**Kick-off: folding camera quadcopter**

A consumer gadget brand wants a small folding quadcopter with cameras for first-time pilots. They carry it in a bag, fly it in a garden or hall and land it badly. The brand sells it; we have it made under contract, 100,000 a year.

**What it must do**
- Take-off mass: 150 g. Above 250 g it leaves the lightest legal class.
- Fly 15 minutes on a charge, at 22 W mean from a 3.7 V nominal supply, the voltage of the brand's service benches.
- Fold by hand into a pouch of 155 x 110 x 70 mm with nothing taken off.
- Turn the main camera's view in flight from level to straight down. A second camera looks down.
- Keep the main camera off the ground when the craft stands, open or folded, at any view angle.

**What it must survive**
- A landing at 1 m/s: 12 N upward on each foot.
- A forward knock of 10 N on a front foot.
- A thumb pressing the power button with 30 N.
- Dry air up to 40 °C. No rain.

**What it must fit**
- The brand's 2.4 GHz handset and phone app.
- A USB-C lead at 5 V (socket mouth 8.34 x 2.56 mm), full in 3 hours.
- UN 38.3 and IEC 62133-2 for the battery.

**Owner and service**
- Battery changed without tools.
- A broken arm replaced with a screwdriver.
- The power button must cut all power even if the electronics hang.

**Cost**
US$25 ex works, without handset and packing.

**Maker**
A general toy and electronics contractor: tool room, plastics moulding, stamping, small die castings, machining, printing and painting, board assembly, cable making and final assembly. Its suppliers cover motors, cells, cameras, fasteners, rubber, springs, textiles and composites.

# The design

**What fifteen minutes demand**

At 22 W, a quarter of an hour takes 5.5 Wh. A 3.7 V, 1.8 Ah pouch holds 6.7 Wh, so the flight uses 83% of it. The pouch weighs 34 g, nearly a quarter of the mass target, so the rotors must be efficient.

I size them for a heavier craft, about 173 g. The propellers are 135 mm across. Four give 0.057 m² of disc and an ideal hover power of 6.0 W. Propellers of 100 mm would need 1.35 times as much. The motors stand 193 mm apart across and 143 mm fore and aft, which leaves 8 mm between front and rear discs.

**Turning large blades slowly**

I expect hover at 5,800 rpm and 4.2 mN·m a rotor, which is 10 W at the four shafts. Small brushed motors are cheaper, but they run several times too fast, so they would need gears, and their brushes wear. I take 1503 brushless outrunners of 3,500 rpm/V, driving directly. They give 5 mN·m steadily and 8 at peak. At 8,000 rpm thrust and torque rise by (8,000/5,800)² = 1.9, which takes the whole 8 mN·m. Hover has some margin; full throttle has none, so the propellers' torque must be measured and the controllers' top speed set to keep within the motor's limit.

Each motor then draws 3.1 A. Four motors and 0.6 A for the rest make 13 A, against 18 A from the 10 C cell and 15 A through the battery connector.

**Folding into the pouch**

An arm reaches 90 mm from its fold axis to the end of its motor pod. Two in line along a flank would need 181 mm, and the pouch has 155. So the arms lie one above the other: the front ones enter high under the shoulders and fold back, and the rear ones enter 22 mm lower and fold forward. The rear blades pass a little over 2 mm below the front arms, but less than 1 mm below the front hinge floors. The rear arms must fold first.

Rigid propellers turned along the folded craft would span about 230 mm. Each rotor therefore has two separate blades on pivots 10 mm apart. Spin throws them out, and they park along the arm.

**An arm that holds still**

A landing puts 12 N x 85 mm = 1.0 N·m into a fold. A pin held at one end would wrench its root. Each arm's eye, 7.2 mm high, turns instead on a hollow 5.8 mm post, and a boss from the opposite moulding drops into the post. Shell and chassis ribs take the lifting arm. A silicone O-ring, squeezed from 1.0 to 0.8 mm, takes out the end play.

The pocket walls are the stops. A moulded tongue clicks into a dimple at each end. The dimples lie 2.6° past the stops, so the bump stays on a flank and keeps pressing the arm home. I estimate 80 mN·m to leave the detent, against a rotor's reaction of 8 at most.

The beam is 10.6 mm wide and up to 11 mm deep, open below so that it can be moulded and wired. A forward knock on the front foot, 47 mm below the beam's middle, twists it by about 0.43 N·m. An open channel with 1.1 mm walls would see some 37 MPa in shear. With its cover cemented in, the beam is a closed box and sees about 2 MPa. The front covers carry the long legs, and the rear ones short stubs.

**Plastic, and which one**

At 100,000 a year nearly everything structural is injection moulded. Carbon tubes would be stiffer but need joints at both ends. Glass-filled nylon costs more and is harder to cement. The US$25 aim settles it: ABS for shells, arms and camera parts, with walls of about 1.1 mm, draft on the drawn faces and screws driven into plain pilots. The blades are PA6, which bends when it strikes something. The light bar is diffusing polycarbonate.

The body has three mouldings. The chassis lies between the others; an upper shell and a belly shell close it and trap the hinges. Two half shells would be one tool fewer, but one hinge level would lose its second bearing.

**Pointing the camera**

A two- or three-axis gimbal would steady the picture, but the cost aim rules it out. One tilt axis meets the brief. The 1.7 g servo sits inside the head and works against the yoke through its horn. If the whole 6 g head hung 10 mm off its axis, it would need 0.6 mN·m; the servo gives 4 steadily. At 60°/s the full tilt takes 1.5 s.

A hollow keel under the yoke stands about 1 mm off the floor, lower than the head at any tilt, and takes a hard landing first.

The folded craft rests on the keel and on the front feet, which then lie at the tail, 90 mm behind the keel's front edge and 4.9 mm lower. The keel reaches 16 mm below the tilt axis, and the axis lies 16 mm ahead of that edge, so the floor passes 16 - 16 x 4.9/90 = 15.1 mm under the axis. A half-tilted head reaches down 14.2 mm and stays 0.9 mm clear. With a 14 mm keel and front legs 3 mm shorter the floor would pass at 13.3 mm, and the head would touch.

**Power that slides in**

The pack enters from the tail on rails and latches under the deck. About 8 mm of it stands out to be pinched. A rib on its underside stops it from going in upside down. Protection and charging boards travel inside, so a spare pack charges on its own. Charging at 0.85 A should take about 2.6 hours, and a thermistor watches the cell.

The power button works a latch that cuts the supply without the processor. Under its switch a post and rib carry the thumb's force into the deck, which lies 0.2 mm above the pack and can lean on it.

**Wires past four hinges**

Three 24 AWG leads run inside each arm and past the hinge post into the body. Folding takes up 10 mm of lead, which a loop inside supplies. The rear leads run under hooks beneath the pack and rise ahead of it, clear of its path. The front camera's flex has a loop, so it can be plugged in while the belly is held off.

**Building and mending it**

Motors go into the arms first, then leads and covers. The camera head closes into its yoke, which is screwed under the nose. The belly, with the video module and rear arms, goes on from below. Flight board, front arms, light and roof follow from above; pack and blades come last. Ticks match blades to arms: one for clockwise, two for anticlockwise.

An arm with its motor is one spare part. A front arm needs the roof's six screws undone; a rear arm needs the belly's four as well.

**Check against the brief**

- **150 g:** missed. Body 51, pack 48, arms 44, rotors 24 and head 6 make about 173 g. I keep the larger cell for flight time. One of just 5.5 Wh would save only some 6 g of the 23 g excess, so I ask the brand: is 173 g acceptable?
- **250 g limit:** met.
- **15 minutes, 22 W at 3.7 V:** to be tested.
- **Pouch:** met, at about 138 x 95 x 64 mm with blades parked.
- **Camera from level to straight down; second camera looking down:** met: the head turns through 90°, and the second camera is fixed in the belly.
- **Camera off the ground:** met, by about 4 mm when open and 0.9 mm when folded, with the head half tilted.
- **12 N landing:** to be tested. I estimate 32 to 34 MPa in arm and rear hinge, against about 40 for a brief load on ABS. That is at room temperature. At 40 °C ABS is weaker, so the sum must be redone with its warm strength, and the arm roots and rear hinge floors thickened if it falls short.
- **10 N knock, 30 N thumb:** to be tested.
- **Dry air at 40 °C:** to be tested; roof and belly are vented.
- **Handset and app:** to be tested with the brand's units.
- **USB-C:** socket met; 3 hours to be tested. A charging chip that goes to 2.1 A when its current-setting resistor reads open won't do: the resistor for 0.85 A lies close to that value, and at 2.1 A, or 1.2 C, the pouch cell could overheat and catch fire. The charging board therefore takes a chip that stops charging when its resistor reads open. Measure the first boards.
- **Battery standards:** to be tested.
- **Battery without tools, arm with a screwdriver:** met.
- **Power cut by the button:** to be tested.
- **US$25:** not costed. ABS mouldings, one tilt axis and a single cell serve it, but parts, tools and assembly must be priced before release.
- **100,000 a year:** not shown. Moulding suits it, but cavities, cycle times and assembly hours have to be worked out with the maker.

One more weak spot: I estimate the arms' first natural frequencies near 80 and 110 Hz. Hover, at 97 Hz, lies between them, but the rotors pass through both, and little besides hinge friction damps them. This stays open: both frequencies must be measured on the first arms with their motors running, and the rotors balanced more finely if they shake. Slightly stiffer beams would only bring the lower frequency up to hover.

design.py (build123d, millimetres) builds the pieces and their assembly, and ends with product, the parts list, where each made piece names the folder of its shop programs. Its other words: bodies: what moves as one, the first standing still; joins: how the copies of a body hold; joints: a tree, each at 0 in the pose drawn; after: joints that move first; holds_by: the pair that keeps a setting, or hand, or load; lifted: off the floor for this move; stops: copies that meet at the end of a range; followers: pushed along until they touch; cables: drawn only; order: each copy with the way it comes from, and how far; show: about six seconds of the product at work; comes_out: pulls right out; limbs: a latch, tab or flap that bends as part of its piece; yearly: how many are made in a year; spec: the ratings, loads, sizes and flows of such a product; drives: what moves each axis; tools: tool points with their payload; balances: it walks, flies, swims or balances. Part 1 of 3:

FILE: design.py
"""Folding brushless camera quadcopter: three body shells, four folding arms, eight swinging blades, a tilting camera and a slide-in battery."""
from functools import cache
from math import cos, hypot, radians, sin, tan

from build123d import *


# ---------------------------------------------------------------- sizes
# The craft's frame: nose toward -y, its left toward +x, rotor axes along z, the front soles at SOLE_Z.
STANCE_DEG, SOLE_Y, SOLE_Z = 4.5, -78, -3  # it stands nose-up on the legs and the rear stubs
WALL, THIN, DRAFT, BORE_DRAFT, SHUT_DRAFT = 1.1, 1.0, 1.0, 0.6, 3.0  # walls and drafts
GROOVE_W, GROOVE_DEEP = 0.5, 0.2
RIB = 1.4

# Thread-forming screws 1.4 x 5 and their bosses
SCREW_D, SCREW_LEN, PILOT_D, PILOT_DEEP, CLEAR_D, HEAD_ROOM_D = 1.4, 5, 1.1, 4.6, 1.7, 3.1
BOSS_D, SOCKET_PLAY, SOCKET_DEEP, WELL_D, WEB, HEAD_SUNK, LEAD_IN = 3.0, 0.3, 3.6, 5.2, 1.0, 1.3, 0.3

# Body
BELLY_Z, LOW_SEAM, DECK_Z, TOP_SEAM = 13, 24, 36.6, 46
DECK_TOP = DECK_Z + WALL
HALF_W, TAIL_Y, TAIL_R, BREAST_Y, BREAST_R, BREAST_HALF_W, BELLY_R = 21.2, 57, 4, -28, 8, 22.2, 3
FLARE = (TOP_SEAM - LOW_SEAM) * tan(radians(DRAFT))  # what the flanks widen from seam to seam
NOSE = [(29.6, -60, 2.5), (16.8, -71, 4), (0, -71.8, 60)]  # x, y, corner radius
SHOULDER = [(17, -6.5, 0), (32.9, -21.8, 3), (32.4, -42, 30)]
CHIN = ((-61.5, DECK_Z), (-71.8, 42.6))  # y, z
ROOF = [(-66, 54.0, 15.4, 53.2), (-45, 54.7, 15.4, 53.7), (-24, 55.0, 15.4, 53.8), (-3, 55.0, 15.5, 53.6),
        (18, 54.9, 15.5, 53.4), (39, 54.3, 15.4, 52.7), (60, 52.3, 15.0, 50.8)]  # y, crown z, crease x, crease z
BAND_SLOPE, CREASE_R, CROWN_R = 0.95, 3, 100
TAIL_BEVEL, BROW = ((TAIL_Y, 47.4), (52, 53)), ((-57, 54.2), (-64.5, 50))  # y, z
SHOULDER_TOP, NOSE_TOP, EDGE_R = ((33, 48.7), (19, 51.4)), ((-71, 50), (-59, 51.2)), 1.4  # x, z and y, z
SCOOP_AT, SCOOP_TILT, SCOOP_DRAFT = (0, -58.8, 52.1), 14, 22
SCOOP = [(0, 0, 60), (14.3, 0.8, 1.2), (17.3, -9, 0)]
PANEL = [(0, -9, 60), (14, -10, 4), (14, -28, 40), (13.4, -45, 3.5), (0, -45.6, 60)]
NOSE_LINE = [(36, -46), (17.8, -63.2), (0, -64.2)]
RING_Y, RING_DS = 4.5, (10, 5)
VENT_YS, VENT_X, VENT_LEN, VENT_W, VENT_TURN = (18.5, 26.5, 34.5), 18, 4.4, 3.4, -12
LOBE = [(20, 26, 0), (28, 26, 5), (34.2, 30.5, 5), (33.4, 47, 5), (26, 53.5, 5), (20, 55, 0)]
LOBE_H, LOBE_DRAFT, LOBE_DISH, GUSSET_YS, GUSSET = 3, 8, 0.4, (38.3, 44.4), (4.8, 4, 1.4)  # gusset: out, up, thick
LOBE_PANEL = [(21.8, 34, 0.5), (30, 35, 1), (28.3, 48.6, 1), (21.8, 50.5, 0.5)]
NOSE_POST, TAIL_POST, BREAST_POST, ACCESS_D = (23, -55), (15.3, 51.5), (15.5, -21.5), 4.4
BELLY_VENT_XS, BELLY_VENT_YS, BELLY_VENT = (-6, -2, 2, 6), (4, 12, 20, 28, 36, 44), (5.5, 2)
DECK_WINDOW_W, DECK_WINDOW_YS, DECK_RIB_H = 25, ((-6.5, 17.5), (27.5, 49)), 1.9

# Light bar and power button
BAR = [(0, 47.1), (15.5, 47.2), (19, 48), (27.2, 46.9), (27, 40.4), (25.4, 38.9), (19, 42.8), (15.5, 44.9), (0, 44.9)]  # x, z
BAR_EYE = [(18.2, 46), (19.6, 46.8), (25.8, 45.8), (25.7, 41.2), (25.1, 40.7), (19.8, 43.9)]
BAR_PROUD, BAR_BACK, BAR_EYE_DEEP, BAR_PLAY, BAR_TAB = 0.6, 1.4, 0.7, 0.2, (8, 5, 1.0)  # tab: x, width, height
BUTTON_Y, BUTTON_LEN, BUTTON_W, BUTTON_TOP, BUTTON_SEAT, BUTTON_TRAVEL, BUTTON_PLAY = 22.5, 18, 7.4, 55.7, 52.7, 0.3, 0.15
BUTTON_LIFT = 0.4  # room over the flange, so that the shells never hold the switch down
SWITCH_W, SWITCH_H, PLUNGER_D, PLUNGER_TOP = 6, 3.5, 3.4, 5  # 6 x 6 x 5 tactile switch
STEM, STEM_CORE_D, STEM_GRIP, STEM_TIGHT = (5.8, 5.6), 2.4, 0.9, 0.04  # the button's stem is pushed on the plunger

# Arms: the fold axis is the origin, the eye's underside z = 0, the beam runs along +x and folds toward +y
PIVOT_X, PIVOT_Y, SWEEP_DEG, FOLD_DEG = 27.5, 31, 24.5, 116  # fold angle
ARM_LEN, BEAM_Y, BEAM_W, BEAM_HIGH, BEAM_LOW = 79.5, -8.4, 10.6, 11, 9.2
BEAM_IN, BEAM_OUT = BEAM_Y + BEAM_W / 2, BEAM_Y - BEAM_W / 2
EYE_R, EYE_H, END_PLAY, FLOOR_T, REAR_DROP = 6, 7.2, 0.2, 2, 2.2
JOURNAL_D, JOURNAL_BOSS_D, EYE_BORE, HUB_D, ROOT_ROOF = 5.8, 3.5, 6.05, 7.9, 1.8
ORING_D, ORING_CORD, ORING_GAP, GLAND_D, THRUST_DS = 6, 1, 0.8, 8.4, (8.4, 5.8)  # a soft ring squeezed by a fifth presses each eye on its floor with 9 N
ROOT = [(2, BEAM_OUT, 4), (14.5, BEAM_IN, 6), (7, EYE_R, 2), (-11.5, EYE_R, EYE_R)]  # heel, crook, stop corner, eye
FRONT_STEP, REAR_STEP, RAMP, UNDER_STEP, LEDGE_LEN, LEDGE_Z = 14.9, 18, 1.8, (17.5, 20.5), 14, 7.6
POD_D, POD_H, POD_FLOOR, POD_BLEND, POD_EDGE = 22, 10, 6.8, 6, 0.4
LEAD_SLOT, PLUG_HOLE, NOTCH_Y, NOTCH_W = (7, 4.6, 4), (6.3, 3.2, 10.4), PIVOT_Y + 6, 5  # in the motor's base and the pod's floor: radius, length, width
SEAT_DEGS, SEAT_PLAY, SEAT_H, KEY_DEG, KEY_SIZE = (-120, 0, 120), 0.08, 1.4, 60, (1, 2)  # lugs that centre a motor's base, and the key in its notch: depth, width
LEAD_GAP = [(0, 0), (-6.4, 6.4), (-12, 0), (-5.1, -12.1), (1.5, -7.6)]  # faces the body's notch over the whole fold
BEAM_SCREW_X, POD_SCREW_R, POD_SCREW_DEG, COVER_PLAY, LIP_H = 25, 6.9, 70, 0.1, 2.1  # the cover is cemented along its lips and closes the beam to a box
CHANNEL = [(-3.8, -3), (2.4, BEAM_OUT + 1.5, 2.5), (28, BEAM_OUT + 1.5), (36, BEAM_OUT + WALL), (ARM_LEN, BEAM_OUT + WALL), (ARM_LEN, BEAM_IN - WALL),
           (36, BEAM_IN - WALL), (22, -5.4), (14.5, -5.4), (1.5, -3)]  # the hollow in an arm; the walls thicken toward the eye
ROOT_POCKET = [(5.2, -1.3, 0.5), (11.6, -2.5, 0.6), (6.1, 4.4, 0.8), (2.6, 4.4, 0.4), (4.9, 1.6, 3)]  # cores out the crook
LEAD_Y, HUB_LEAD_Y, LEAD_Z, LEAD_PITCH, BULKHEAD_Y = -11.1, -5.8, 3.75, 0.95, -10.3  # the leads in the beam, and the end of the bulkhead that they pass
# Detent: each dimple lies past its stop, so the bump stays on the flank, bends the tongue by 0.4 and presses the arm home
BUMP_R, BUMP_DEG, BUMP_D, BUMP_H, DIMPLE_D, DIMPLE_DEEP, DIMPLE_PAST_DEG, FULCRUM_X = 5.45, -82, 2.4, 1, 2.1, 0.85, 2.6, 14.5
TONGUE = [(FULCRUM_X, BEAM_OUT + 1.8), (FULCRUM_X, -5.7), (1.5, -3.4), (-0.9, -3.4), (-0.9, -6.6, 1), (2.8, BEAM_OUT + 1.8, 2)]
CUP_WALL, CUP_MOUTH_X, CUP_SLOT, CUP_RIBS, CUP_RIB_TOP = 1.0, ARM_LEN - 7.4, (-54, 4.2), (-0.8, -0.9), 4.1  # slot: angle, width; ribs: x, y from the motor
MARK_X, BLADE_MARK_X, MARK_LEN, MARK_PITCH = 60, 7, 2.6, 1.2
STEP_DOT = (12.8, -6, 1.2)  # a dimple on each rear arm's root: x, y, diameter
GATE_FLAT_X = ARM_LEN + POD_D / 2 - THIN - 0.6  # a flat on each cover gives the gate's vestige room
LEG_TOP, LEG_SOLE, LEG_CORE_DEEP = (3.3, -4.9, 8.4, 8.2, 2.6), (4.4, -4.8, 5.6, 6.2, 1.7), 40.2  # x, y from the motor, sizes, radius
STUB_TOP, STUB_SOLE, STUB_CORE_DEEP = (4.2, 0, 6.6, 6.6, 2), (4.2, 0, 4.4, 4.4, 1.4), 4.2
FRONT_EYE_Z, REAR_EYE_Z = TOP_SEAM - END_PLAY - EYE_H, LOW_SEAM - END_PLAY - EYE_H
LID_RIB_YS = (-PIVOT_Y, -PIVOT_Y - 7)  # a front arm lifts against these ribs on landing
FRONT_FLOOR = [(20, -24.3, 0), (30.4, -25, 4), (34.2, -29.4, 4), (31.3, -49, 0), (20, -49, 0)]
REAR_FLOOR = [(20, 24.3, 0), (30.4, 25, 4), (34.3, 29.4, 4)] + LOBE[3:]
BUTTRESS = [(19.5, 44.9), (28.7, 49.1, 0.4), (25.4, 52.2, 2), (19.5, 53.5)]  # the hollow behind a rear arm's stop

# 1503 outrunner: its base stands on z = 0
BELL_D, BELL_LOW, BELL_TOP, BELL_WALL, BELL_CAP = 18.5, 2.6, 9.5, 0.5, 1.6
BASE_D, BASE_H, TUBE_D, TUBE_TOP, MOTOR_PCD, MOTOR_SCREW_D, MOTOR_SCREW_LEN = 14, 2.2, 5, 7.4, 10, 1.6, 3
STATOR_D, STATOR_H, STATOR_Z, SLOTS, POLES, MAGNET_T, SHAFT_D, BEARING_D, BEARING_H = 15, 3, 3.6, 9, 12, 1, 1.5, 4, 2
WINDOW_R, WINDOW_W, WINDOW_ARC, WINDOW_DEGS = 5.9, 3.4, 22, (50, 130, 230, 310)

# Blades: the pivot is the origin, the bell's top z = 0
BLADE_R, ROOT_D, ROOT_H, BLADE_PLAY, BLADE_EDGE, CAMBER = 5, 6, 5, 0.15, 0.5, 0.04
ROOT_FOOT_D, ROOT_STEP_Z = 5.7, 1.9
BLADE = [(1.6, 2.3, 3.4, -2.3, 2.2, 2.0), (4.5, 3.7, 4.2, -3.9, 1.6, 1.8), (8, 4.7, 4.8, -5.3, 0.9, 1.5), (15, 5.7, 5.2, -7.6, -0.6, 1.3),
         (23.5, 6.4, 4.8, -8.7, -1.0, 1.2), (33, 6.0, 3.8, -9.0, -0.7, 1.1), (44, 4.8, 3.2, -8.0, 0.2, 1.0), (53.5, 3.6, 3.1, -6.0, 1.4, 0.9),
         (59, 2.7, 3.2, -4.2, 2.2, 0.8), (62.5, 2.2, 3.2, -0.6, 2.8, 0.7)]  # radius, leading y, z, trailing y, z, thickness
PIVOT_HEAD_D, PIVOT_HEAD_H, PIVOT_SHANK_D, PIVOT_THREAD_D, PIVOT_THREAD_LEN = 4.4, 0.9, 2.6, 1.6, 1.6  # shoulder and thread
ROTOR_POSE = {"front left": (37, 6, 7), "front right": (-36, -48, -48), "rear left": (16, 128, 122), "rear right": (137, -81, -89)}
BLADE_PARK = (92, -92)  # swings at which the blades lie along a folded arm
BLADE_SWING = (-118, 131)  # from radial, toward the trailing and the leading edge

# Camera head: the tilt axis is the origin
TILT_Y, TILT_Z, TILT_DEG = -52.5, 17.7, 90
HEAD = [(8.5, -10.7, 1.5), (9.7, -1, 20), (12, 9.8, 2), (9.8, 13, 2)]  # x, z, radius
HEAD_FRONT, HEAD_BACK, HEAD_DRAFT, HEAD_WALL, HEAD_EDGE, HEAD_BEVEL = 10.3, 8.5, 3, 1.2, 0.7, 4.5
FACE = [(6.1, -7.1, 0.5), (6.4, 0, 0.5), (10.1, 9.3, 0.8), (8.9, 11.2, 0.8), (0, 10.7, 0)]
FACE_T, FACE_SUNK, FACE_RIB, FACE_RIB_H, FACE_FORK_Z, DUMMY, DUMMY_D, LENS_Z, LENS_HOLE = 1.0, 0.15, 0.7, 0.2, 3.8, (5.6, 7.8), 5.2, -2.8, 5.3
COLLAR_D, COLLAR_X, TRUNNION_D, TRUNNION_X, TRUNNION_BORE, HEAD_SCREW = 11.8, 12, 10, 14.3, 7.6, (-7.3, 8.3)  # trunnions and screw
CAMERA_W, CAMERA_BASE, LENS_D = 8, 2.4, 5  # 8 x 8 module
SERVO_T, SERVO_LONG, SERVO_XS, SERVO_CAP_D, SERVO_CAP_X, SERVO_PILOT_D = 6.2, 13.5, (-4.2, 8), 5.6, 11.5, 5.8
SPLINE_D, SPLINE_TEETH, SPLINE_X, HORN_D, HORN_XS, HORN_LEN, HORN_TIP_D, HORN_PLAY = 3, 15, 14.2, 5, (12, 14.7, 15.7), 8.5, 3, 0.05  # horn: hub, arm and face
TILT_STOP_X, TILT_STOP_Z, TILT_STOP_GAP = 5, 10.8, 0.15  # two ribs under the deck meet the head's back just past level
KEEL_TOP, KEEL_SOLE, KEEL_Y, KEEL_DEEP = (6, 9.4, 1.6), (4.2, 6.2, 1.4), 18.2, 16  # a foot under the yoke, 1 above the floor; it keeps the head up at any tilt, open or folded
RIBBON_W = 4.8  # 15-way camera flex
BARREL_D, BARREL_XS, FORK_X, FORK_UP, FORK_DOWN, BAR_YS = 12.6, (12.2, 19.9), 19.2, 5, 3.4, (12.2, 18)  # the barrels part through the tilt axis
MOUNT_HALF_W, MOUNT_BACK, MOUNT_SCREW, MOUNT_PEG, LEAD_HOLE = 14, 24.2, (8, 19), (11.2, 15.4, 1.8), (16.2, 7, 4)  # peg: x, y, diameter; hole: y, length, width

# Boards and battery
BOARD_T, BOARD_Z, BOARD_HALF_W, BOARD_YS, TONGUE_HALF_W, TONGUE_Y = 0.8, 41, 17, (-18.3, 41.3), 8, -29.5
BOARD_TOP = BOARD_Z + BOARD_T
BOARD_HOLES = [(0, -9.5), (14.4, 16.3), (-14.4, 16.3)]
CRADLE_YS, CRADLE_XS, CRADLE_PLAY = (-12, 36), (15.9, 18.7), 0.15  # ledge to outer face; the rear leads lie between the cradles and the flanks
MOTOR_SOCKET_X = 10.9
MOTOR_SOCKETS = {f"{end} {side}": (sign * MOTOR_SOCKET_X, y, facing) for end, y, facing in zip(("front", "rear"), BOARD_YS, (-1, 1)) for side, sign in (("left", 1), ("right", -1))}  # x, mouth y, way
SIGNAL_SOCKETS = {"servo": (-3.3, TONGUE_Y + 0.8, -1, 3), "light": (3.7, TONGUE_Y + 0.8, -1, 2), "video": (0, BOARD_YS[1] - 0.8, 1, 4)}  # x, mouth y, way, pins
MOTOR_PITCH, MOTOR_SOCKET, SH_PITCH, SH_SIZE, PLUG_OUT = 2, (10, 7.7, 2), 1, (4.3, 2.9), 2  # Molex Pico-Lock 2.0 and JST SH, side entry
BARO_AT, FOAM_SIZE, AERIAL_AT, AERIAL_D, AERIAL_UP, AERIAL_RUN = (-10, 13.4), (5.6, 5.6, 3), (14.8, 13), 0.8, 7, 24
LIGHT_BOARD, LIGHT_BOARD_AT, LED_XS, LIGHT_LEAD_Y = (36, 8), (0, -57, DECK_TOP + 4), (-13.5, -8.5, 8.5, 13.5), 0.5
VIDEO_SIZE, VIDEO_AT, VIDEO_HOLES, DOWN_CAMERA_Y = (22, 30, 0.8), (0, 14, 17.7), ((8, 12), (-8, -9.5)), -12  # the front screw stands behind the row of sockets
VIDEO_PORTS, VIDEO_AERIAL_AT = {"front camera": (0, 6.6), "down camera": (7.2, 6.6), "host": (-7.2, 6)}, (-8.6, 41.5)  # sockets: x, width
PACK_HALF_W, PACK_YS, PACK_ZS, PACK_WALL, PACK_PLAY, PACK_TAPER = 18.4, (-17, 65.5), (21.6, 36.4), 1.1, 0.2, (58.5, 13.5)  # taper: from y, to half width
RAIL_X, RAIL_FRONT, RAIL_RAMP = 11.9, -6, (46, 52)  # the rails run down to the sill
PACK_KEY = (-8, 1.2, 10, 1.1)  # x, width, length, height: it passes a notch in the sill, and stops an upturned pack at the mouth
GUIDE_YS, GRIP_W = (-4, 27.5, 33.5, 39.5, 51), 20
GRIP_RIBS, THUMB_RIBS = ((59.8, 0.4), (62, 0.4), (64.7, 1.5)), ((59.8, 1.6), (62.2, 1.6), (64.7, 1.6))  # y, height
CELL_SIZE, CELL_Y, CELL_PLAY, SENSOR_Y = (34, 50, 10), 28.4, 0.25, 20  # 103450 pouch; it can swell by a tenth under the pressed latch
CELL_Z, PACK_RIM, PACK_BULKHEAD = PACK_ZS[0] + PACK_WALL, PACK_ZS[1] - THIN, 1.3
PACK_BOARD_AT, PACK_BOARD_LEN, PROTECTION_XS, CHARGER_XS = (0, -7, 29.9), 17.4, (-16.7, 5.4), (5.8, 16.7)
CHARGE_LED_AT, PEEP_D, LINK_XS, LINK_YS, TAB_XS, TAB_Y, SENSOR_PITCH = (14.4, 7), 2, (3.9, 7.3), (4.3, 0.3), (2.3, -9.5), 6.6, 2  # on the pack's boards
BLADES_X, BLADES_PITCH, BLADES_SOCKET, BLADES_BODY, USB_X, USB_SIZE = -0.4, 2.5, (11, 6, 4.1), (11, 5.5), sum(CHARGER_XS) / 2, (8.9, 7, 3.2)  # USB-C socket
SENSOR_X, BLADES_LEAD_IN, PLUG_SHOULDER, PLUG_PLAY = 10.3, 0.5, 1.3, 0.04  # the plug's body stands back from the pack by the shoulders of its pocket
PLUG_Y = PACK_YS[0] - PLUG_SHOULDER - BLADES_BODY[1] / 2
LATCH_ROOT, LATCH_W, LATCH_T, LATCH_SLIT, BARB_Y, BARB_W, BARB_H, BARB_LEN, LATCH_DEG = 41, 20, 1.4, 1.0, 54.6, 10, 0.95, 2.6, 5.3  # 4 N under the thumb free it
BARB_PLAY, LATCH_TRAVEL = 0.4, 2.5
HOOK_YS, HOOK_X, HOOK_Z = (-4, 14, 31, 43), 18.4, 20.4  # hooks on the rails keep the rear leads under the pack: tip, underside
RISER_X, RISER_Y, LANE_X, WIRE_D, RIBBON_D = 10.4, -23, 19.5, 0.9, 0.6  # all leads from the belly rise ahead of the pack
LEAD_WINDOW = (10.6, -19.6, 5.2, 12.6)  # x, y, width, length: it passes a motor's plug


# ---------------------------------------------------------------- drawing aids
def outline(corners, inset=0.0):
    """A flat face through corners (x, y, radius), drawn in by inset."""
    spots = [Vector(c[0], c[1]) for c in corners]
    radii = [c[2] if len(c) > 2 else 0 for c in corners]
    if sum(a.cross(b).Z for a, b in zip(spots, spots[1:] + spots[:1])) < 0:
        spots, radii = spots[::-1], radii[::-1]
    bends = []
    for before, spot, after, r in zip(spots[-1:] + spots, spots, spots[1:] + spots[:1], radii):
        u, v = (spot - before).normalized(), (after - spot).normalized()
        turn, half = 1 if u.cross(v).Z > 0 else -1, radians(u.get_angle(v)) / 2
        inward = Vector(-u.Y - v.Y, u.X + v.X).normalized()
        spot += inward * (inset / cos(half))
        r = r and max(r - turn * inset, 0.3)
        bends.append((spot - u * (r * tan(half)), spot + inward * (turn * r * (1 / cos(half) - 1)), spot + v * (r * tan(half)), r))
    edges = []
    for (start, middle, end, r), following in zip(bends, bends[1:] + bends[:1]):
        edges += [Edge.make_three_point_arc(start, middle, end)] if r else []
        edges.append(Edge.make_line(end, following[0]))
    return Face(Wire(edges))


def flipped(corners):
    return [(-c[0], *c[1:]) for c in corners]


def both_sides(half):
    """The whole outline from its left half."""
    return half + [c for c in flipped(half)[::-1] if c[0]]


def pairs(x, y):
    return [(x, y), (-x, y)]


def oblong(x, y, wide, long, r=0.0):
    return [(x + i * wide / 2, y + j * long / 2, r) for i, j in ((1, -1), (1, 1), (-1, 1), (-1, -1))]


def slot(x, y, wide, long):
    return oblong(x, y, wide, long, min(wide, long) / 2 - 0.05)


def polar(r, degrees, x=0.0, y=0.0):
    return x + r * cos(radians(degrees)), y + r * sin(radians(degrees))


def prism(corners, z0, z1, draft=DRAFT, inset=0.0):
    """A drafted block: its outline stands at z0, and it narrows toward z1."""
    with BuildPart() as block:
        with BuildSketch():
            add(outline(corners, inset))
        extrude(amount=abs(z1 - z0), taper=draft)
    return (block.solid() if z1 > z0 else block.solid().mirror(Plane.XY)).moved(Pos(0, 0, z0))


def peg(x, y, d, z0, z1, draft=BORE_DRAFT):
    """A round pin or bore: d at z0, narrowing toward z1."""
    plane, high = Plane((x, y, z0), z_dir=(0, 0, z1 - z0)), abs(z1 - z0)
    return Solid.make_cone(d / 2, d / 2 - high * tan(radians(draft)), high, plane) if draft else Solid.make_cylinder(d / 2, high, plane)


def rod_x(d, x0, x1):
    return Solid.make_cylinder(d / 2, abs(x1 - x0), Plane((min(x0, x1), 0, 0), z_dir=(1, 0, 0)))


def slope_y(line, inset=0.0):
    """The plane through two (y, z) points, facing up, lowered by inset."""
    (y0, z0), (y1, z1) = sorted(line)
    return Plane((0, y0, z0), x_dir=(1, 0, 0), z_dir=(0, z0 - z1, y1 - y0)).offset(-inset)


def slope_x(line, side, inset=0.0):
    (x0, z0), (x1, z1) = sorted(line)
    return Plane((side * x0, 0, z0), z_dir=(side * (z0 - z1), 0, x1 - x0)).offset(-inset)


def along_y(corners, y0, y1, draft=0.0, inset=0.0):
    """A block from an outline in (x, z), from y0 to y1."""
    return prism(corners, -y0, -y1, draft, inset).moved(Rot(90, 0, 0))


def cut(*tools):
    add(list(tools), mode=Mode.SUBTRACT)


def screw_well(x, y, outside, seat, top, d=WELL_D, mate=BOSS_D):
    """A tube from the outer face to top; the screw's head bears at seat, and the mate's boss drops in above the web."""
    add(peg(x, y, d + 2 * max(top - outside - EYE_H - FLOOR_T, 0) * tan(radians(BORE_DRAFT)) + 0.05, outside + 0.5, top))
    cut(peg(x, y, HEAD_ROOM_D + 2 * (seat - outside) * tan(radians(BORE_DRAFT)), outside - 0.5, seat), peg(x, y, CLEAR_D, seat - 1, seat + WEB + 1, 0))
    if top > seat + WEB + 0.1:
        cut(peg(x, y, mate + SOCKET_PLAY, top + 0.1, seat + WEB), peg(x, y, mate + SOCKET_PLAY + 2 * LEAD_IN, top, top - 2 * LEAD_IN, 45))


def boss(x, y, face, root, d=BOSS_D):
    return peg(x, y, d + 2 * abs(root - face) * tan(radians(BORE_DRAFT)), root, face)


def pilot(x, y, face, way=1):
    return peg(x, y, PILOT_D, face - way * 0.1, face + way * PILOT_DEEP, 0)


def seat_of(seam):
    """Where the head bears on a screw that draws two shells together at a seam."""
    return seam - SOCKET_DEEP - WEB


# ---------------------------------------------------------------- places
STANCE = Rot(-STANCE_DEG, 0, 0) * Pos(0, 0, SOLE_Y * tan(radians(STANCE_DEG)) - SOLE_Z)
CORNERS = {"front left": (1, -1), "front right": (-1, -1), "rear left": (1, 1), "rear right": (-1, 1)}


def hand_of(corner):
    """1 where the arm folds anticlockwise seen from above; its rotor then turns clockwise."""
    return -CORNERS[corner][0] * CORNERS[corner][1]


def arm_place(corner):
    sx, sy = CORNERS[corner]
    return Pos(sx * PIVOT_X, sy * PIVOT_Y, REAR_EYE_Z if sy > 0 else FRONT_EYE_Z) * Rot(0, 0, 90 - sx * (90 - sy * SWEEP_DEG))


def drop_of(corner):
    return REAR_DROP if CORNERS[corner][1] > 0 else 0


def on_arm(corner, x, y, z=0.0, folded=0.0):
    """A point of an arm, in the craft's frame."""
    return (arm_place(corner) * Rot(0, 0, hand_of(corner) * folded) * Pos(x, hand_of(corner) * y, z)).position


def hinge_pocket(corner):
    """The room in which an arm's root swings: its two walls are the arm's stops."""
    sx, sy = CORNERS[corner]
    flank = HALF_W + 0.13
    far, near = on_arm(corner, 30, BEAM_OUT - 0.03), on_arm(corner, 0, BEAM_OUT - 0.03)
    heel = near + (far - near) * ((sx * flank - near.X) / (far.X - near.X))
    corners = [(heel.X, heel.Y), (far.X, far.Y), (far.X, sy * 22), (sx * flank, sy * 22)]
    floor = arm_place(corner).position.Z
    return prism(corners, floor + 8, floor, SHUT_DRAFT, -8 * tan(radians(SHUT_DRAFT)))


def hinge_seat(corner):
    """The journal of a fold, two dimples for the detent, and the notch for the motor's leads."""
    (sx, sy), floor = CORNERS[corner], arm_place(corner).position.Z
    screw_well(sx * PIVOT_X, sy * PIVOT_Y, floor - FLOOR_T, seat_of(floor + EYE_H + END_PLAY), floor + EYE_H, JOURNAL_D, JOURNAL_BOSS_D)
    for folded in (-DIMPLE_PAST_DEG, FOLD_DEG + DIMPLE_PAST_DEG):
        spot = on_arm(corner, *polar(BUMP_R, BUMP_DEG), folded=folded)
        cut(peg(spot.X, spot.Y, DIMPLE_D, floor, floor - DIMPLE_DEEP, 45))
    cut(lead_notch(corner))


def lead_notch(corner):
    (sx, sy), floor = CORNERS[corner], arm_place(corner).position.Z
    return prism(oblong(sx * HALF_W, sy * NOTCH_Y, 4, NOTCH_W), floor + 8, floor + 1.5, SHUT_DRAFT)


def hinge_lid(x, y, seam, roof):
    """The boss that drops into a journal, and the ring that bears on the eye's O-ring."""
    return [boss(x, y, seam - SOCKET_DEEP, roof, JOURNAL_BOSS_D), boss(x, y, seam, roof, THRUST_DS[0]) - peg(x, y, THRUST_DS[1], seam, roof, DRAFT)]


# ---------------------------------------------------------------- upper shell
def body_plan(front):
    return both_sides([(HALF_W, front, 0), (HALF_W, TAIL_Y, TAIL_R)])


@cache
def spine(inset):
    """The crowned roof with its two bevelled bands."""
    with BuildPart() as part:
        sections = []
        for y, crown, x, z in ROOF:
            half = [(x + 10, TOP_SEAM - 9, 0), (x + 10, z - 10 * BAND_SLOPE, 0), (x, z, CREASE_R), (0, crown, CROWN_R)]
            sections.append(outline(both_sides(half), inset).moved(Pos(0, y, 0) * Rot(90, 0, 0)))
        loft(sections)
        add(prism(body_plan(ROOF[0][0] + 1), TOP_SEAM - 1, 60, SHUT_DRAFT, inset - tan(radians(SHUT_DRAFT))), mode=Mode.INTERSECT)
        split(bisect_by=slope_y(TAIL_BEVEL, inset), keep=Keep.BOTTOM)
        split(bisect_by=slope_y(BROW, inset), keep=Keep.BOTTOM)
    return part.part


@cache
def shoulders(inset):
    """The wide, low deck over the front hinges and the nose."""
    with BuildPart() as part:
        add(prism(both_sides(SHOULDER + NOSE), TOP_SEAM - 1, 53, SHUT_DRAFT, inset - tan(radians(SHUT_DRAFT))))
        for plane in (slope_x(SHOULDER_TOP, 1, inset), slope_x(SHOULDER_TOP, -1, inset), slope_y(NOSE_TOP, inset)):
            split(bisect_by=plane, keep=Keep.BOTTOM)
        if inset < EDGE_R - 0.3:
            walls = [f for f in part.faces() if abs(f.normal_at().Z) < 0.2 and f.center().Y < SHOULDER[0][1] - 1]
            fillet([e for f in walls for e in f.edges() if e.bounding_box().min.Z > TOP_SEAM], EDGE_R - inset)
    return part.part


@cache
def canopy(inset):
    with BuildPart() as part:
        add(spine(inset))
        scoop = prism(both_sides(SCOOP), 4, -inset, SCOOP_DRAFT, -4 * tan(radians(SCOOP_DRAFT)) - inset)
        cut(scoop.moved(Pos(SCOOP_AT) * Rot(SCOOP_TILT, 0, 0)))
        add(shoulders(inset))
    return part.part


def bar_window(play=BAR_PLAY):
    return along_y(both_sides(BAR), -90, NOSE[0][1] + 0.4, inset=-play)


def vents():
    return [prism(oblong(0, 0, VENT_LEN, VENT_W, 0.9), 56, 47, inset=-0.1).moved(Pos(side * VENT_X, y, 0) * Rot(0, 0, -side * VENT_TURN)) for side in (1, -1) for y in VENT_YS]


def button_hole():
    """With a lead-in from below, which turns the button true as the shell comes down."""
    cap = slot(0, BUTTON_Y, BUTTON_W, BUTTON_LEN)
    return prism(cap, 57, BUTTON_SEAT - 0.5, inset=-BUTTON_PLAY - 0.05) + prism(cap, BUTTON_SEAT - 0.1, BUTTON_SEAT + 2 * LEAD_IN, 45, -BUTTON_PLAY - 2 * LEAD_IN)


def make_upper_shell():
    with BuildPart() as grooves:
        add(prism(both_sides(PANEL), 50, 57, 0) - prism(both_sides(PANEL), 50, 57, 0, GROOVE_W))
        line = both_sides([(NOSE_LINE[0][0], -40)] + NOSE_LINE)
        add((prism(line, 48.2, 57, 0) - prism(line, 48.2, 57, 0, GROOVE_W)) & prism(oblong(0, -60, 70, 26), 40, 60, 0))
        for d in RING_DS:
            add(peg(0, RING_Y, d, 50, 57, 0) - peg(0, RING_Y, d - 2 * GROOVE_W, 50, 57, 0))
        cut(canopy(GROOVE_DEEP))
    with BuildPart() as inner:
        for x, y in pairs(PIVOT_X, -PIVOT_Y):
            add(hinge_lid(x, y, TOP_SEAM, 52))
            add(prism(oblong(x + x / abs(x) * (THRUST_DS[0] / 2 - 0.4), y, RIB + 0.2, 5.6), 52, TOP_SEAM))  # joins the ring to the wall
            add([prism(oblong(x - x / abs(x) * 3.4, level, 15, RIB), 52, TOP_SEAM, BORE_DRAFT) for level in LID_RIB_YS])
        for x, y in pairs(*NOSE_POST) + pairs(*TAIL_POST):
            add(boss(x, y, TOP_SEAM - SOCKET_DEEP, 55))
        add(prism(slot(0, BUTTON_Y, BUTTON_W, BUTTON_LEN), 56, BUTTON_SEAT, inset=-BUTTON_PLAY - WALL))
        cut(prism(oblong(0, 0, 80, 160), TOP_SEAM + 1, 60, 0) - canopy(WALL / 2))
    with BuildPart() as part:
        add(canopy(0))
        cut(canopy(WALL))
        split(bisect_by=Plane.XY.offset(TOP_SEAM))
        add(inner.part)
        cut(grooves.part)
        cut(bar_window(), button_hole(), *vents())
        cut(*[pilot(x, y, TOP_SEAM - SOCKET_DEEP) for x, y in pairs(PIVOT_X, -PIVOT_Y) + pairs(*NOSE_POST) + pairs(*TAIL_POST)])
    return part.part


# ---------------------------------------------------------------- chassis and belly
def nose_plan():
    """The chassis at the top seam: flanks, the two pocket walls, and the nose."""
    near, far = on_arm("front left", 0, BEAM_OUT), on_arm("front left", 30, BEAM_OUT)
    wall = lambda x: (x, near.Y + (x - near.X) * (far.Y - near.Y) / (far.X - near.X) - 0.16)
    return both_sides([(HALF_W, TAIL_Y, TAIL_R), (*wall(HALF_W), 0), (*wall(31.4), 0.6)] + NOSE)


def hull_plan():
    """Chassis and belly at the low seam."""
    return both_sides([(HALF_W + FLARE, BREAST_Y + 0.2, BREAST_R - 0.4), (HALF_W + FLARE, TAIL_Y + FLARE, TAIL_R + FLARE)])


def bay_mouth(lean):
    half, sill = PACK_HALF_W + PACK_PLAY, PACK_ZS[0] - PACK_PLAY
    return along_y(both_sides([(half + (DECK_Z - sill) * tan(radians(lean)), sill), (half, DECK_Z)]), TAIL_Y - 5, TAIL_Y + 20)


def make_chassis():
    with BuildPart() as lobe:
        add(prism(LOBE, LOW_SEAM, LOW_SEAM + LOBE_H, LOBE_DRAFT))
        fillet([e for e in lobe.faces().sort_by(Axis.Z)[-1].edges() if e.bounding_box().max.X > HALF_W + 2], 1.2)
        cut(prism(LOBE_PANEL, LOW_SEAM + LOBE_H, LOW_SEAM + LOBE_H - LOBE_DISH, 20))
        solid = oblong(PIVOT_X, GUSSET_YS[0] + RIB / 2 - 10, 20, 20)  # where the arm lifts against the lobe on landing
        ribs = [prism(plan, LOW_SEAM, LOW_SEAM + LOBE_H, 0) for plan in (solid, oblong(PIVOT_X, GUSSET_YS[1], 20, RIB))]
        cut(prism(LOBE, LOW_SEAM, LOW_SEAM + LOBE_H - LOBE_DISH - THIN, LOBE_DRAFT, WALL + 0.3).cut(*ribs))
        add(boss(PIVOT_X, PIVOT_Y, LOW_SEAM - SOCKET_DEEP, LOW_SEAM + LOBE_H - 1, JOURNAL_BOSS_D))
        out, up, thick = GUSSET
        foot = LOW_SEAM + LOBE_H - LOBE_DISH - 0.1
        for y in GUSSET_YS:
            add(prism(oblong(HALF_W + out / 2, y, out + 1, thick), foot, foot + up + 0.5).split(slope_x(((HALF_W, foot + up), (HALF_W + out + 0.4, foot)), 1), Keep.BOTTOM))
    with BuildPart() as tray:
        add(prism(nose_plan(), TOP_SEAM, DECK_TOP, BORE_DRAFT, THIN + 0.1))
        split(bisect_by=slope_y(CHIN, -WALL))
    with BuildPart() as part:
        add(prism(nose_plan(), LOW_SEAM, TOP_SEAM, inset=-FLARE))
        breast = prism(oblong(0, BREAST_Y + 20, 2 * BREAST_HALF_W, 40, BREAST_R), DECK_Z, LOW_SEAM - 1)
        cut(prism(oblong(0, BREAST_Y - 20, 80, 60), LOW_SEAM - 1, DECK_Z, 0) - breast)
        split(bisect_by=slope_y(CHIN))
        for side in (1, -1):
            add(prism(FRONT_FLOOR if side > 0 else flipped(FRONT_FLOOR), DECK_Z, DECK_Z + FLOOR_T))
        add([lobe.part, lobe.part.mirror(Plane.YZ)])
        cut(tray.part, prism(hull_plan(), LOW_SEAM, DECK_Z, inset=WALL), bay_mouth(SHUT_DRAFT))
        for corner in ("front left", "front right"):
            hinge_seat(corner)
        for x, y in pairs(*NOSE_POST) + pairs(*TAIL_POST):
            screw_well(x, y, DECK_Z, seat_of(TOP_SEAM), TOP_SEAM - 0.2)
        add([boss(x, y, LOW_SEAM - SOCKET_DEEP, DECK_Z + 0.1) for x, y in pairs(*BREAST_POST)])
        cut(*[pilot(x, y, LOW_SEAM - SOCKET_DEEP) for x, y in pairs(*BREAST_POST) + pairs(PIVOT_X, PIVOT_Y)])
        # ribs that guide the battery, back the lobes and take the push that seats the battery
        guide, stop = PACK_HALF_W + PACK_PLAY, BREAST_POST[1] + PILOT_D
        add([prism(oblong(x, y, HALF_W - 0.4 - guide, RIB, 0.5), DECK_Z + 0.1, LOW_SEAM + 2 * (abs(level - PIVOT_Y) > 10), BORE_DRAFT) for level in GUIDE_YS for x, y in pairs((guide + HALF_W - 0.4) / 2, level)])
        add([prism(oblong(x, y, RIB, PACK_YS[0] - stop), DECK_Z + 0.1, LOW_SEAM + 2, BORE_DRAFT) for x, y in pairs(BREAST_POST[0], (stop + PACK_YS[0]) / 2)])
        # posts for the flight board; the fourth, on a rib, takes the thumb's force under the power switch
        add([boss(x, y, BOARD_Z, DECK_TOP - 0.1) for x, y in BOARD_HOLES + [(0, BUTTON_Y)]])
        add(prism(oblong(0, BUTTON_Y, 2 * CRADLE_XS[1], RIB), DECK_TOP - 0.1, DECK_TOP + DECK_RIB_H, BORE_DRAFT))
        cut(*[peg(x, y, PILOT_D, DECK_Z - 1, BOARD_Z + 1, 0) for x, y in BOARD_HOLES + [(0, BUTTON_Y)]])
        add([board_cradle(side, y) for side in (1, -1) for y in CRADLE_YS] + [plug_pocket()])
        add([prism(oblong(x, y, RIB, BAR_YS[0] - HEAD_BACK - TILT_STOP_GAP), DECK_Z + 0.1, TILT_Z + TILT_STOP_Z, BORE_DRAFT)
             for x, y in pairs(TILT_STOP_X, TILT_Y + (BAR_YS[0] + HEAD_BACK) / 2)])
        # slotted posts for the light board, and ribs behind the light bar
        for x, y in pairs(LIGHT_BOARD[0] / 2, LIGHT_BOARD_AT[1] - BOARD_T / 2):
            add(prism(oblong(x + x / abs(x) * 0.1, y, 2.6, 3.5), DECK_TOP - 0.1, TOP_SEAM - 1.5, BORE_DRAFT))
        cut(prism(oblong(0, LIGHT_BOARD_AT[1] - BOARD_T / 2, LIGHT_BOARD[0] + 0.3, BOARD_T + 0.25), TOP_SEAM, DECK_TOP, BORE_DRAFT))
        cut(bar_window(), *deck_holes())
        for x, y in pairs(BAR_TAB[0], bar_back_y() + 1.6):
            add(prism(oblong(x, y, WALL + 0.2, 3), DECK_Z, TOP_SEAM, BORE_DRAFT).split(slope_y(CHIN, -WALL / 2)))
        cut(*[peg(x, y, CLEAR_D, DECK_Z - 1, DECK_TOP + 1, 0) for x, y in pairs(MOUNT_SCREW[0], TILT_Y + MOUNT_SCREW[1])])
        cut(*[peg(x, y, MOUNT_PEG[2] + 0.15, DECK_Z - 1, DECK_TOP + 1, 0) for x, y in pairs(MOUNT_PEG[0], TILT_Y + MOUNT_PEG[1])])
    return part.part


def board_cradle(side, y):
    """A ledge under the flight board's edge and a horn with a lead-in beside it."""
    (ledge, outer), edge = CRADLE_XS, BOARD_HALF_W + CRADLE_PLAY
    shape = [(ledge - 0.05, DECK_TOP - 0.1), (ledge, BOARD_Z), (edge, BOARD_Z), (edge + 0.02, BOARD_TOP), (edge + 0.6, BOARD_TOP + 0.9), (outer, BOARD_TOP + 0.9), (outer + 0.06, DECK_TOP - 0.1)]
    return along_y(shape if side > 0 else flipped(shape), y - 2, y + 2) & prism(oblong(0, y, 60, RIB), DECK_TOP - 0.1, TOP_SEAM, BORE_DRAFT)


def plug_pocket():
    """Walls under the deck that take the push and the pull on the battery plug, tied to the breast."""
    wide, front, back = BLADES_BODY[0] + 2 * (WALL + CRADLE_PLAY) + 0.3, PLUG_Y - BLADES_BODY[1] / 2 - WALL - 0.2, PACK_YS[0] - 0.1
    plans = [oblong(BLADES_X, (front + back) / 2, wide, back - front)] + [oblong(BLADES_X + x, (front + BREAST_Y + 1.1) / 2, RIB, front - BREAST_Y - 0.7) for x in (-4, 4)]
    walls = [prism(plan, DECK_Z + 0.1, PACK_BOARD_AT[2] + BOARD_T, BORE_DRAFT) for plan in plans]
    return walls[0].fuse(*walls[1:])


def plug_room():
    """The plug's body drops in from above, and its blades pass between the pocket's shoulders."""
    low, body = PACK_BOARD_AT[2], oblong(BLADES_X, PLUG_Y, BLADES_BODY[0] + 2 * (CRADLE_PLAY - PLUG_PLAY), BLADES_BODY[1])
    spread = (DECK_TOP - low) * tan(radians(BORE_DRAFT))
    return [prism(body, low, DECK_TOP + 0.1, BORE_DRAFT, -PLUG_PLAY - spread), prism(body, DECK_TOP + 0.1, DECK_TOP - 2 * LEAD_IN, 45, -PLUG_PLAY - 0.1 - LEAD_IN),
            prism(oblong(BLADES_X, PACK_YS[0] + 1, 3 * BLADES_PITCH + 1.4, 8), low, DECK_TOP + 0.1, BORE_DRAFT)]


def bar_back_y():
    return NOSE[2][1] + BAR_TAB[0] * (NOSE[1][1] - NOSE[2][1]) / NOSE[1][0] + BAR_BACK + THIN + 0.2


def deck_holes():
    """Windows for the battery plug, the latch, the leads and the cooling air."""
    shapes = [oblong(0, BARB_Y - BARB_LEN / 2, BARB_W + 1.4, BARB_LEN + 2 * BARB_PLAY, 0.3), slot(0, TILT_Y + LEAD_HOLE[0], *LEAD_HOLE[1:]),
              *[oblong(x, y, *LEAD_WINDOW[2:], 1) for x, y in pairs(*LEAD_WINDOW[:2])], *[oblong(0, (y0 + y1) / 2, DECK_WINDOW_W, y1 - y0, 3) for y0, y1 in DECK_WINDOW_YS]]
    return [prism(s, DECK_Z - 0.5, DECK_TOP + 0.5, 0) for s in shapes] + plug_room()


@cache
def tub(inset):
    with BuildPart() as part:
        add(prism(hull_plan(), LOW_SEAM, BELLY_Z + inset, inset=inset))
        fillet(part.faces().sort_by(Axis.Z)[0].edges(), BELLY_R - inset)
    return part.part


def under_lobe(side):
    return REAR_FLOOR if side > 0 else flipped(REAR_FLOOR)


def camera_notch():
    return prism(oblong(0, BREAST_Y - 5, RIBBON_W + 3, 14), LOW_SEAM + 1, TILT_Z - 1.5, SHUT_DRAFT)


def key_notch():
    return prism(oblong(PACK_KEY[0], TAIL_Y + 5, PACK_KEY[1] + 1.2, 13), PACK_ZS[0], PACK_ZS[0] - PACK_KEY[3] - 0.3, SHUT_DRAFT)


def hook_slots():
    """The slots in the belly's floor through which the hooks are formed."""
    root, spread = RAIL_X + 1.2, (HOOK_Z - BELLY_Z + 0.5) * tan(radians(SHUT_DRAFT))
    return [prism(oblong(x, y, HOOK_X + 0.05 - root, RIB + 0.1), BELLY_Z - 0.5, HOOK_Z, SHUT_DRAFT, -spread) for level in HOOK_YS for x, y in pairs((root + HOOK_X + 0.05) / 2, level)]


def pack_rails():
    """The battery rides on them from the sill on, and the rear leads run outboard of them, under their hooks."""
    sill, low = PACK_ZS[0] - PACK_PLAY, BELLY_Z + WALL - 0.1
    with BuildPart() as part:
        add([prism(oblong(x, y, WALL, TAIL_Y - 0.4 - RAIL_FRONT), low, PACK_ZS[0], BORE_DRAFT) for x, y in pairs(RAIL_X, (TAIL_Y - 0.4 + RAIL_FRONT) / 2)])
        split(bisect_by=slope_y(((RAIL_RAMP[0], PACK_ZS[0]), (RAIL_RAMP[1], sill - 0.05))), keep=Keep.BOTTOM)
        add([prism(oblong(x, y, HOOK_X - RAIL_X + 0.1, RIB + 0.1), low, sill, BORE_DRAFT) for level in HOOK_YS for x, y in pairs((HOOK_X + RAIL_X) / 2, level)])
        add(tub(WALL / 2), mode=Mode.INTERSECT)
    return part.part


def make_belly_shell():
    floor, inside = REAR_EYE_Z, BELLY_Z + WALL
    with BuildPart() as part:
        add(tub(0))
        add([prism(under_lobe(side), LOW_SEAM, floor - FLOOR_T, inset=0.1) for side in (1, -1)])
        cut(tub(WALL))
        cut(*[prism(shape, LOW_SEAM, floor) for shape in (BUTTRESS, flipped(BUTTRESS))])
        for corner in ("rear left", "rear right"):
            add(prism(oblong(CORNERS[corner][0] * (HALF_W - 0.6), PIVOT_Y + 1.5, 1.8, 23), BELLY_Z, LOW_SEAM, BORE_DRAFT) & tub(WALL / 2))
            cut(hinge_pocket(corner))
            hinge_seat(corner)
        for x, y in pairs(*BREAST_POST):
            screw_well(x, y, BELLY_Z, seat_of(LOW_SEAM), LOW_SEAM - 0.2)
        add(pack_rails())
        # posts for the video module, a pocket for the downward camera
        for x, y in VIDEO_HOLES:
            add(boss(x, VIDEO_AT[1] + y, VIDEO_AT[2], inside - 0.1))
            cut(peg(x, VIDEO_AT[1] + y, PILOT_D, BELLY_Z - 1, VIDEO_AT[2] + 1, 0))
        pocket = oblong(0, DOWN_CAMERA_Y, CAMERA_W + 0.2, CAMERA_W + 0.2)
        add(prism(pocket, inside - 0.1, inside + 2.9, 0, -THIN))
        cut(prism(pocket, inside, inside + 3, 0))
        cut(bay_mouth(0), key_notch(), camera_notch(), *hook_slots(), *belly_holes())
    return part.part


def belly_holes():
    """Vents, the downward lens and the screwdriver's way to the tail screws."""
    low, high = BELLY_Z - 1, BELLY_Z + WALL + 0.1
    return ([prism(slot(x, y, *BELLY_VENT[::-1]), low, high, 0) for x in BELLY_VENT_XS for y in BELLY_VENT_YS if all(hypot(x - u, y - VIDEO_AT[1] - v) > 4 for u, v in VIDEO_HOLES)]
            + [peg(0, DOWN_CAMERA_Y, LENS_HOLE, low, high, 0)] + [peg(x, y, ACCESS_D, low, high, 0) for x, y in pairs(*TAIL_POST)])


def nose_skin(inset, low=DECK_Z, high=50, wider=10):
    """All behind the nose's face, carried on past its corners."""
    return prism(both_sides([(NOSE[0][0] + wider, NOSE[0][1] + wider * (NOSE[0][1] - NOSE[1][1]) / (NOSE[0][0] - NOSE[1][0]), 0)] + NOSE[1:]), low, high, 0, inset)


def make_light_bar():
    front = NOSE[2][1] - 2
    with BuildPart() as eyes:
        add([along_y(shape, front, NOSE[0][1]) for shape in (BAR_EYE, flipped(BAR_EYE))])
        cut(nose_skin(BAR_EYE_DEEP - BAR_PROUD))
    with BuildPart() as tabs:
        for x, z in pairs(BAR_TAB[0], TOP_SEAM + 0.4):
            add(along_y(oblong(x, z, BAR_TAB[1], 2.4 + BAR_TAB[2]), front, NOSE[0][1]))
        add(nose_skin(BAR_BACK), mode=Mode.INTERSECT)
        cut(nose_skin(BAR_BACK + THIN))
    with BuildPart() as part:
        add(along_y(both_sides([(*c, 0.8 if c[0] else 0) for c in BAR[1:-1]]), NOSE[0][1], front, BORE_DRAFT))
        add(nose_skin(-BAR_PROUD), mode=Mode.INTERSECT)
        cut(nose_skin(BAR_BACK + 0.1), eyes.part)
        add(tabs.part)
    return part.part


def make_power_button():
    cap, flange = slot(0, 0, BUTTON_W, BUTTON_LEN), BUTTON_SEAT - BUTTON_LIFT
    roof, plunger = BUTTON_TOP - flange - WALL, BOARD_TOP + PLUNGER_TOP - flange
    with BuildPart() as part:
        add(prism(cap, 0, BUTTON_TOP - flange))
        fillet(part.faces().sort_by(Axis.Z)[-1].edges(), 0.6)
        add(prism(cap, -THIN, 0, 0, -1))
        cut(prism(cap, -THIN, roof, inset=THIN))
        add(prism(oblong(0, 0, *STEM, 0.5), roof + 0.1, plunger - STEM_GRIP, BORE_DRAFT))
        cut(peg(0, 0, STEM_CORE_D, plunger - 0.1, roof), peg(0, 0, PLUNGER_D - STEM_TIGHT, plunger - STEM_GRIP, plunger, 0))
        cut(peg(0, 0, PLUNGER_D + 2 * LEAD_IN, plunger - STEM_GRIP, plunger - STEM_GRIP + 2 * LEAD_IN, 45))
    return part.part

# ---------------------------------------------------------------- arms
def arm_plan(inset=0.0):
    """Eye, crook, beam and pod, seen from above."""
    with BuildSketch() as sketch:
        add(outline([ROOT[0], (ARM_LEN, BEAM_OUT), (ARM_LEN, BEAM_IN), *ROOT[1:]], inset))
        with Locations((ARM_LEN, BEAM_Y)):
            Circle(POD_D / 2 - inset)
        fillet([v for v in sketch.vertices() if ARM_LEN - POD_D / 2 < v.X < ARM_LEN - 4], POD_BLEND + inset)
    return sketch.sketch.face()


def arm_profile(rear):
    """The top of the root, the step, the beam and the ledge beside the pod, seen from the side."""
    drop, step = rear * REAR_DROP, REAR_STEP if rear else FRONT_STEP
    ledge, peak = ARM_LEN - LEDGE_LEN, BEAM_HIGH - drop + 0.3
    return [(-20, -10), (ARM_LEN + 20, -10), (ARM_LEN + 20, LEDGE_Z - drop), (ledge, LEDGE_Z - drop), (ledge - RAMP, peak), (step, peak), (step - RAMP, EYE_H), (-20, EYE_H)]


def under_step(rear, lift=0.0):
    """What lies below an arm's underside, which steps up to the eye on the rear arms."""
    low = -rear * REAR_DROP + lift
    return along_y([(-30, -60), (ARM_LEN + 30, -60), (ARM_LEN + 30, low), *([(UNDER_STEP[1] + lift / 3, low), (UNDER_STEP[0] + lift / 3, lift)] * rear), (-30, lift)], -40, 40)


@cache
def arm_body(rear, inset, plan=arm_plan):
    """An arm's outer form, or with channel_plan the room in it; inset lowers its top."""
    drop = rear * REAR_DROP
    ridge = Plane((0, BEAM_IN, BEAM_HIGH - drop), z_dir=(0, BEAM_LOW - BEAM_HIGH, BEAM_W))
    with BuildPart() as part:
        extrude(plan(inset * (plan is arm_plan) - (drop + 1) * tan(radians(BORE_DRAFT))).moved(Pos(0, 0, -drop - 1)), BEAM_HIGH + 2, taper=BORE_DRAFT)
        add(along_y(arm_profile(rear), -30, 30, inset=inset), mode=Mode.INTERSECT)
        cut(prism(oblong(ARM_LEN / 2 + 8, BEAM_Y, ARM_LEN - 12, 30), 0, 20, 0).split(ridge.offset(-inset)))
    return part.part


def pod_bore(drop):
    return peg(ARM_LEN, BEAM_Y, POD_D - 2 * THIN - 0.2, POD_H - drop + 0.1, POD_FLOOR - drop)


def cover_screws():
    return [(BEAM_SCREW_X, BEAM_Y), polar(POD_SCREW_R, POD_SCREW_DEG, ARM_LEN, BEAM_Y)]


def motor_screws(x=ARM_LEN, y=BEAM_Y):
    return [polar(MOTOR_PCD / 2, a, x, y) for a in (0, 120, 240)]


def lead_gap():
    return prism(LEAD_GAP, -1, EYE_H - ROOT_ROOF, SHUT_DRAFT, -0.2)


def gland_floor():
    return EYE_H + END_PLAY - ORING_GAP


def channel_plan(inset=0.0):
    """The hollow in beam and pod, seen from above."""
    with BuildSketch() as sketch:
        add(outline(CHANNEL, inset))
        with Locations((ARM_LEN, BEAM_Y)):
            Circle(POD_D / 2 - THIN - inset)
        fillet([v for v in sketch.vertices() if ARM_LEN - POD_D / 2 < v.X < ARM_LEN - 4], POD_BLEND + THIN + inset)
    return sketch.sketch.face()


def motor_seat(floor):
    """Three lugs with a lead-in centre the motor's base, and a key in its notch turns the screw holes to theirs."""
    bore, reach = BASE_D + 2 * SEAT_PLAY, POD_D / 2 - THIN / 2
    with BuildPart() as part:
        add([prism(oblong(reach - 2, 0, 4, RIB), floor - 0.1, floor + SEAT_H).moved(Rot(0, 0, a)) for a in SEAT_DEGS])
        cut(peg(0, 0, bore, floor - 1, floor + 2, 0), peg(0, 0, bore + 4 * LEAD_IN, floor + SEAT_H + LEAD_IN / 3, floor + SEAT_H - 2 * LEAD_IN, 45))
        tip = BASE_D / 2 - KEY_SIZE[0] + 0.25
        add(prism(oblong((tip + reach) / 2, 0, reach - tip, KEY_SIZE[1] - 0.2, 0.4), floor - 0.1, floor + SEAT_H - 0.4, SHUT_DRAFT).moved(Rot(0, 0, KEY_DEG)))
    return part.part.moved(Pos(ARM_LEN, BEAM_Y))


@cache
def arm(rear):
    drop = rear * REAR_DROP
    floor = POD_FLOOR - drop
    with BuildPart() as room:
        add(arm_body(rear, THIN, channel_plan))
        cut(peg(ARM_LEN, BEAM_Y, POD_D - 0.6, floor - WALL, 20, 0))
        cut(prism(oblong((REAR_STEP if rear else FRONT_STEP) - 13.5, 0, 30, 40), BEAM_HIGH, EYE_H - ROOT_ROOF, BORE_DRAFT))
        add(lead_gap())
        cut(peg(0, 0, HUB_D + 0.2, EYE_H + 1, -1))
        cut(prism(oblong(FULCRUM_X + RIB / 2, BULKHEAD_Y + 5, RIB + 0.2, 10), BEAM_HIGH, LIP_H, BORE_DRAFT))  # a bulkhead, and the fulcrum of the detent's tongue
        cut(*[boss(x, y, HEAD_SUNK + WEB - drop, BEAM_HIGH) for x, y in cover_screws()])
    with BuildPart() as rim:
        add(peg(ARM_LEN, BEAM_Y, POD_D - 2 * (LEDGE_Z - 0.5 - drop) * tan(radians(BORE_DRAFT)), LEDGE_Z - 0.5 - drop, POD_H - drop))
        fillet(rim.faces().sort_by(Axis.Z)[-1].edges(), POD_EDGE)
    with BuildPart() as part:
        add([arm_body(rear, 0), rim.part])
        cut(room.part, pod_bore(drop), under_step(rear), prism(ROOT_POCKET, -0.1, EYE_H - ROOT_ROOF))
        add(motor_seat(floor))
        cut(peg(0, 0, EYE_BORE, 0, EYE_H), peg(0, 0, EYE_BORE + 2 * LEAD_IN, 0, 2 * LEAD_IN, 45), peg(0, 0, GLAND_D, gland_floor(), EYE_H + 1, 0))
        cut(*[pilot(x, y, HEAD_SUNK + WEB - drop) for x, y in cover_screws()])
        cut(*[peg(x, y, MOTOR_SCREW_D + 0.2, floor - 2, floor + 1, 0) for x, y in motor_screws()], peg(ARM_LEN, BEAM_Y, BEARING_D, floor - 2, floor + 1, 0))
        cut(prism(oblong(ARM_LEN - PLUG_HOLE[0], BEAM_Y, *PLUG_HOLE[1:], 0.5), floor - 2, floor + 1, 0))  # passes the motor's plug
        if rear:
            cut(peg(*STEP_DOT, EYE_H, EYE_H - GROOVE_DEEP, 30))
    return part.part


def hand_marks(hand, x, y):
    """Upright tools for the ticks that match a blade to its arm."""
    return [prism(oblong(x, y + k * MARK_PITCH, MARK_LEN, GROOVE_W), -5, 15, 0) for k in ((0,) if hand > 0 else (-0.5, 0.5))]


def marked_arm(rear, hand):
    with BuildPart() as ticks:
        add(hand_marks(hand, MARK_X, BEAM_Y))
        cut(arm_body(rear, GROOVE_DEEP), under_step(rear, 1))
    with BuildPart() as part:
        add(arm(rear))
        cut(ticks.part)
    return handed(part.part, hand)


def leg_section(sizes, z, inset=0.0):
    x, y, long, wide, r = sizes
    return outline(oblong(ARM_LEN + x, BEAM_Y + y, long, wide, r), inset).moved(Pos(0, 0, z))


def leg_core(rear, inset=WALL, deeper=0.0):
    """The hollow in a leg or stub."""
    top, sole, deep = (STUB_TOP, STUB_SOLE, STUB_CORE_DEEP) if rear else (LEG_TOP, LEG_SOLE, LEG_CORE_DEEP)
    drop, long = rear * REAR_DROP, 6.2 if rear else FRONT_EYE_Z - SOLE_Z + 0.5
    at = lambda depth: [a + (b - a) * depth / long for a, b in zip(top, sole)]
    return Solid.make_loft([leg_section(at(depth), -drop - depth, inset).outer_wire() for depth in (-WALL - 0.1, deep + deeper)], True)


def cover_tray(rear):
    """A cover's floor with its two lips. Over a long leg they rise to a cup with two ribs, which bears under the motor's floor."""
    drop = rear * REAR_DROP
    low, high = WALL - drop, POD_FLOOR - WALL - drop
    with BuildPart() as hollow:
        extrude(channel_plan(COVER_PLAY + CUP_WALL + 0.05).moved(Pos(0, 0, high + 0.5)), low - high - 1, taper=BORE_DRAFT)
        add(prism(oblong((UNDER_STEP[0] + GATE_FLAT_X - CUP_WALL) / 2, BEAM_Y, GATE_FLAT_X - CUP_WALL - UNDER_STEP[0], 30), high + 1, low - 1, BORE_DRAFT), mode=Mode.INTERSECT)
        cut(under_step(rear, WALL))
        if not rear:
            for plan in (oblong(ARM_LEN + CUP_RIBS[0], BEAM_Y, RIB, 30), oblong(ARM_LEN + CUP_RIBS[0] + 10, BEAM_Y + CUP_RIBS[1], 20, RIB)):
                cut(prism(plan, low - 0.1, CUP_RIB_TOP, BORE_DRAFT))
    with BuildPart() as part:
        extrude(channel_plan(COVER_PLAY).moved(Pos(0, 0, -drop)), high + drop, taper=BORE_DRAFT)
        add(prism(oblong((FULCRUM_X + GATE_FLAT_X) / 2, BEAM_Y, GATE_FLAT_X - FULCRUM_X, 30), -drop - 1, high + 1, BORE_DRAFT), mode=Mode.INTERSECT)
        cut(under_step(rear))
        cut(prism(oblong((ARM_LEN + POD_D if rear else CUP_MOUTH_X) - 50, BEAM_Y, 100, 40), high + 1, -drop, BORE_DRAFT) - under_step(rear, LIP_H))
        cut(hollow.part)
        if not rear:
            cut(prism(oblong(POD_D / 2 - THIN, 0, 6, CUP_SLOT[1]), high + 1, low, BORE_DRAFT).moved(Pos(ARM_LEN, BEAM_Y) * Rot(0, 0, CUP_SLOT[0])))
    return part.part
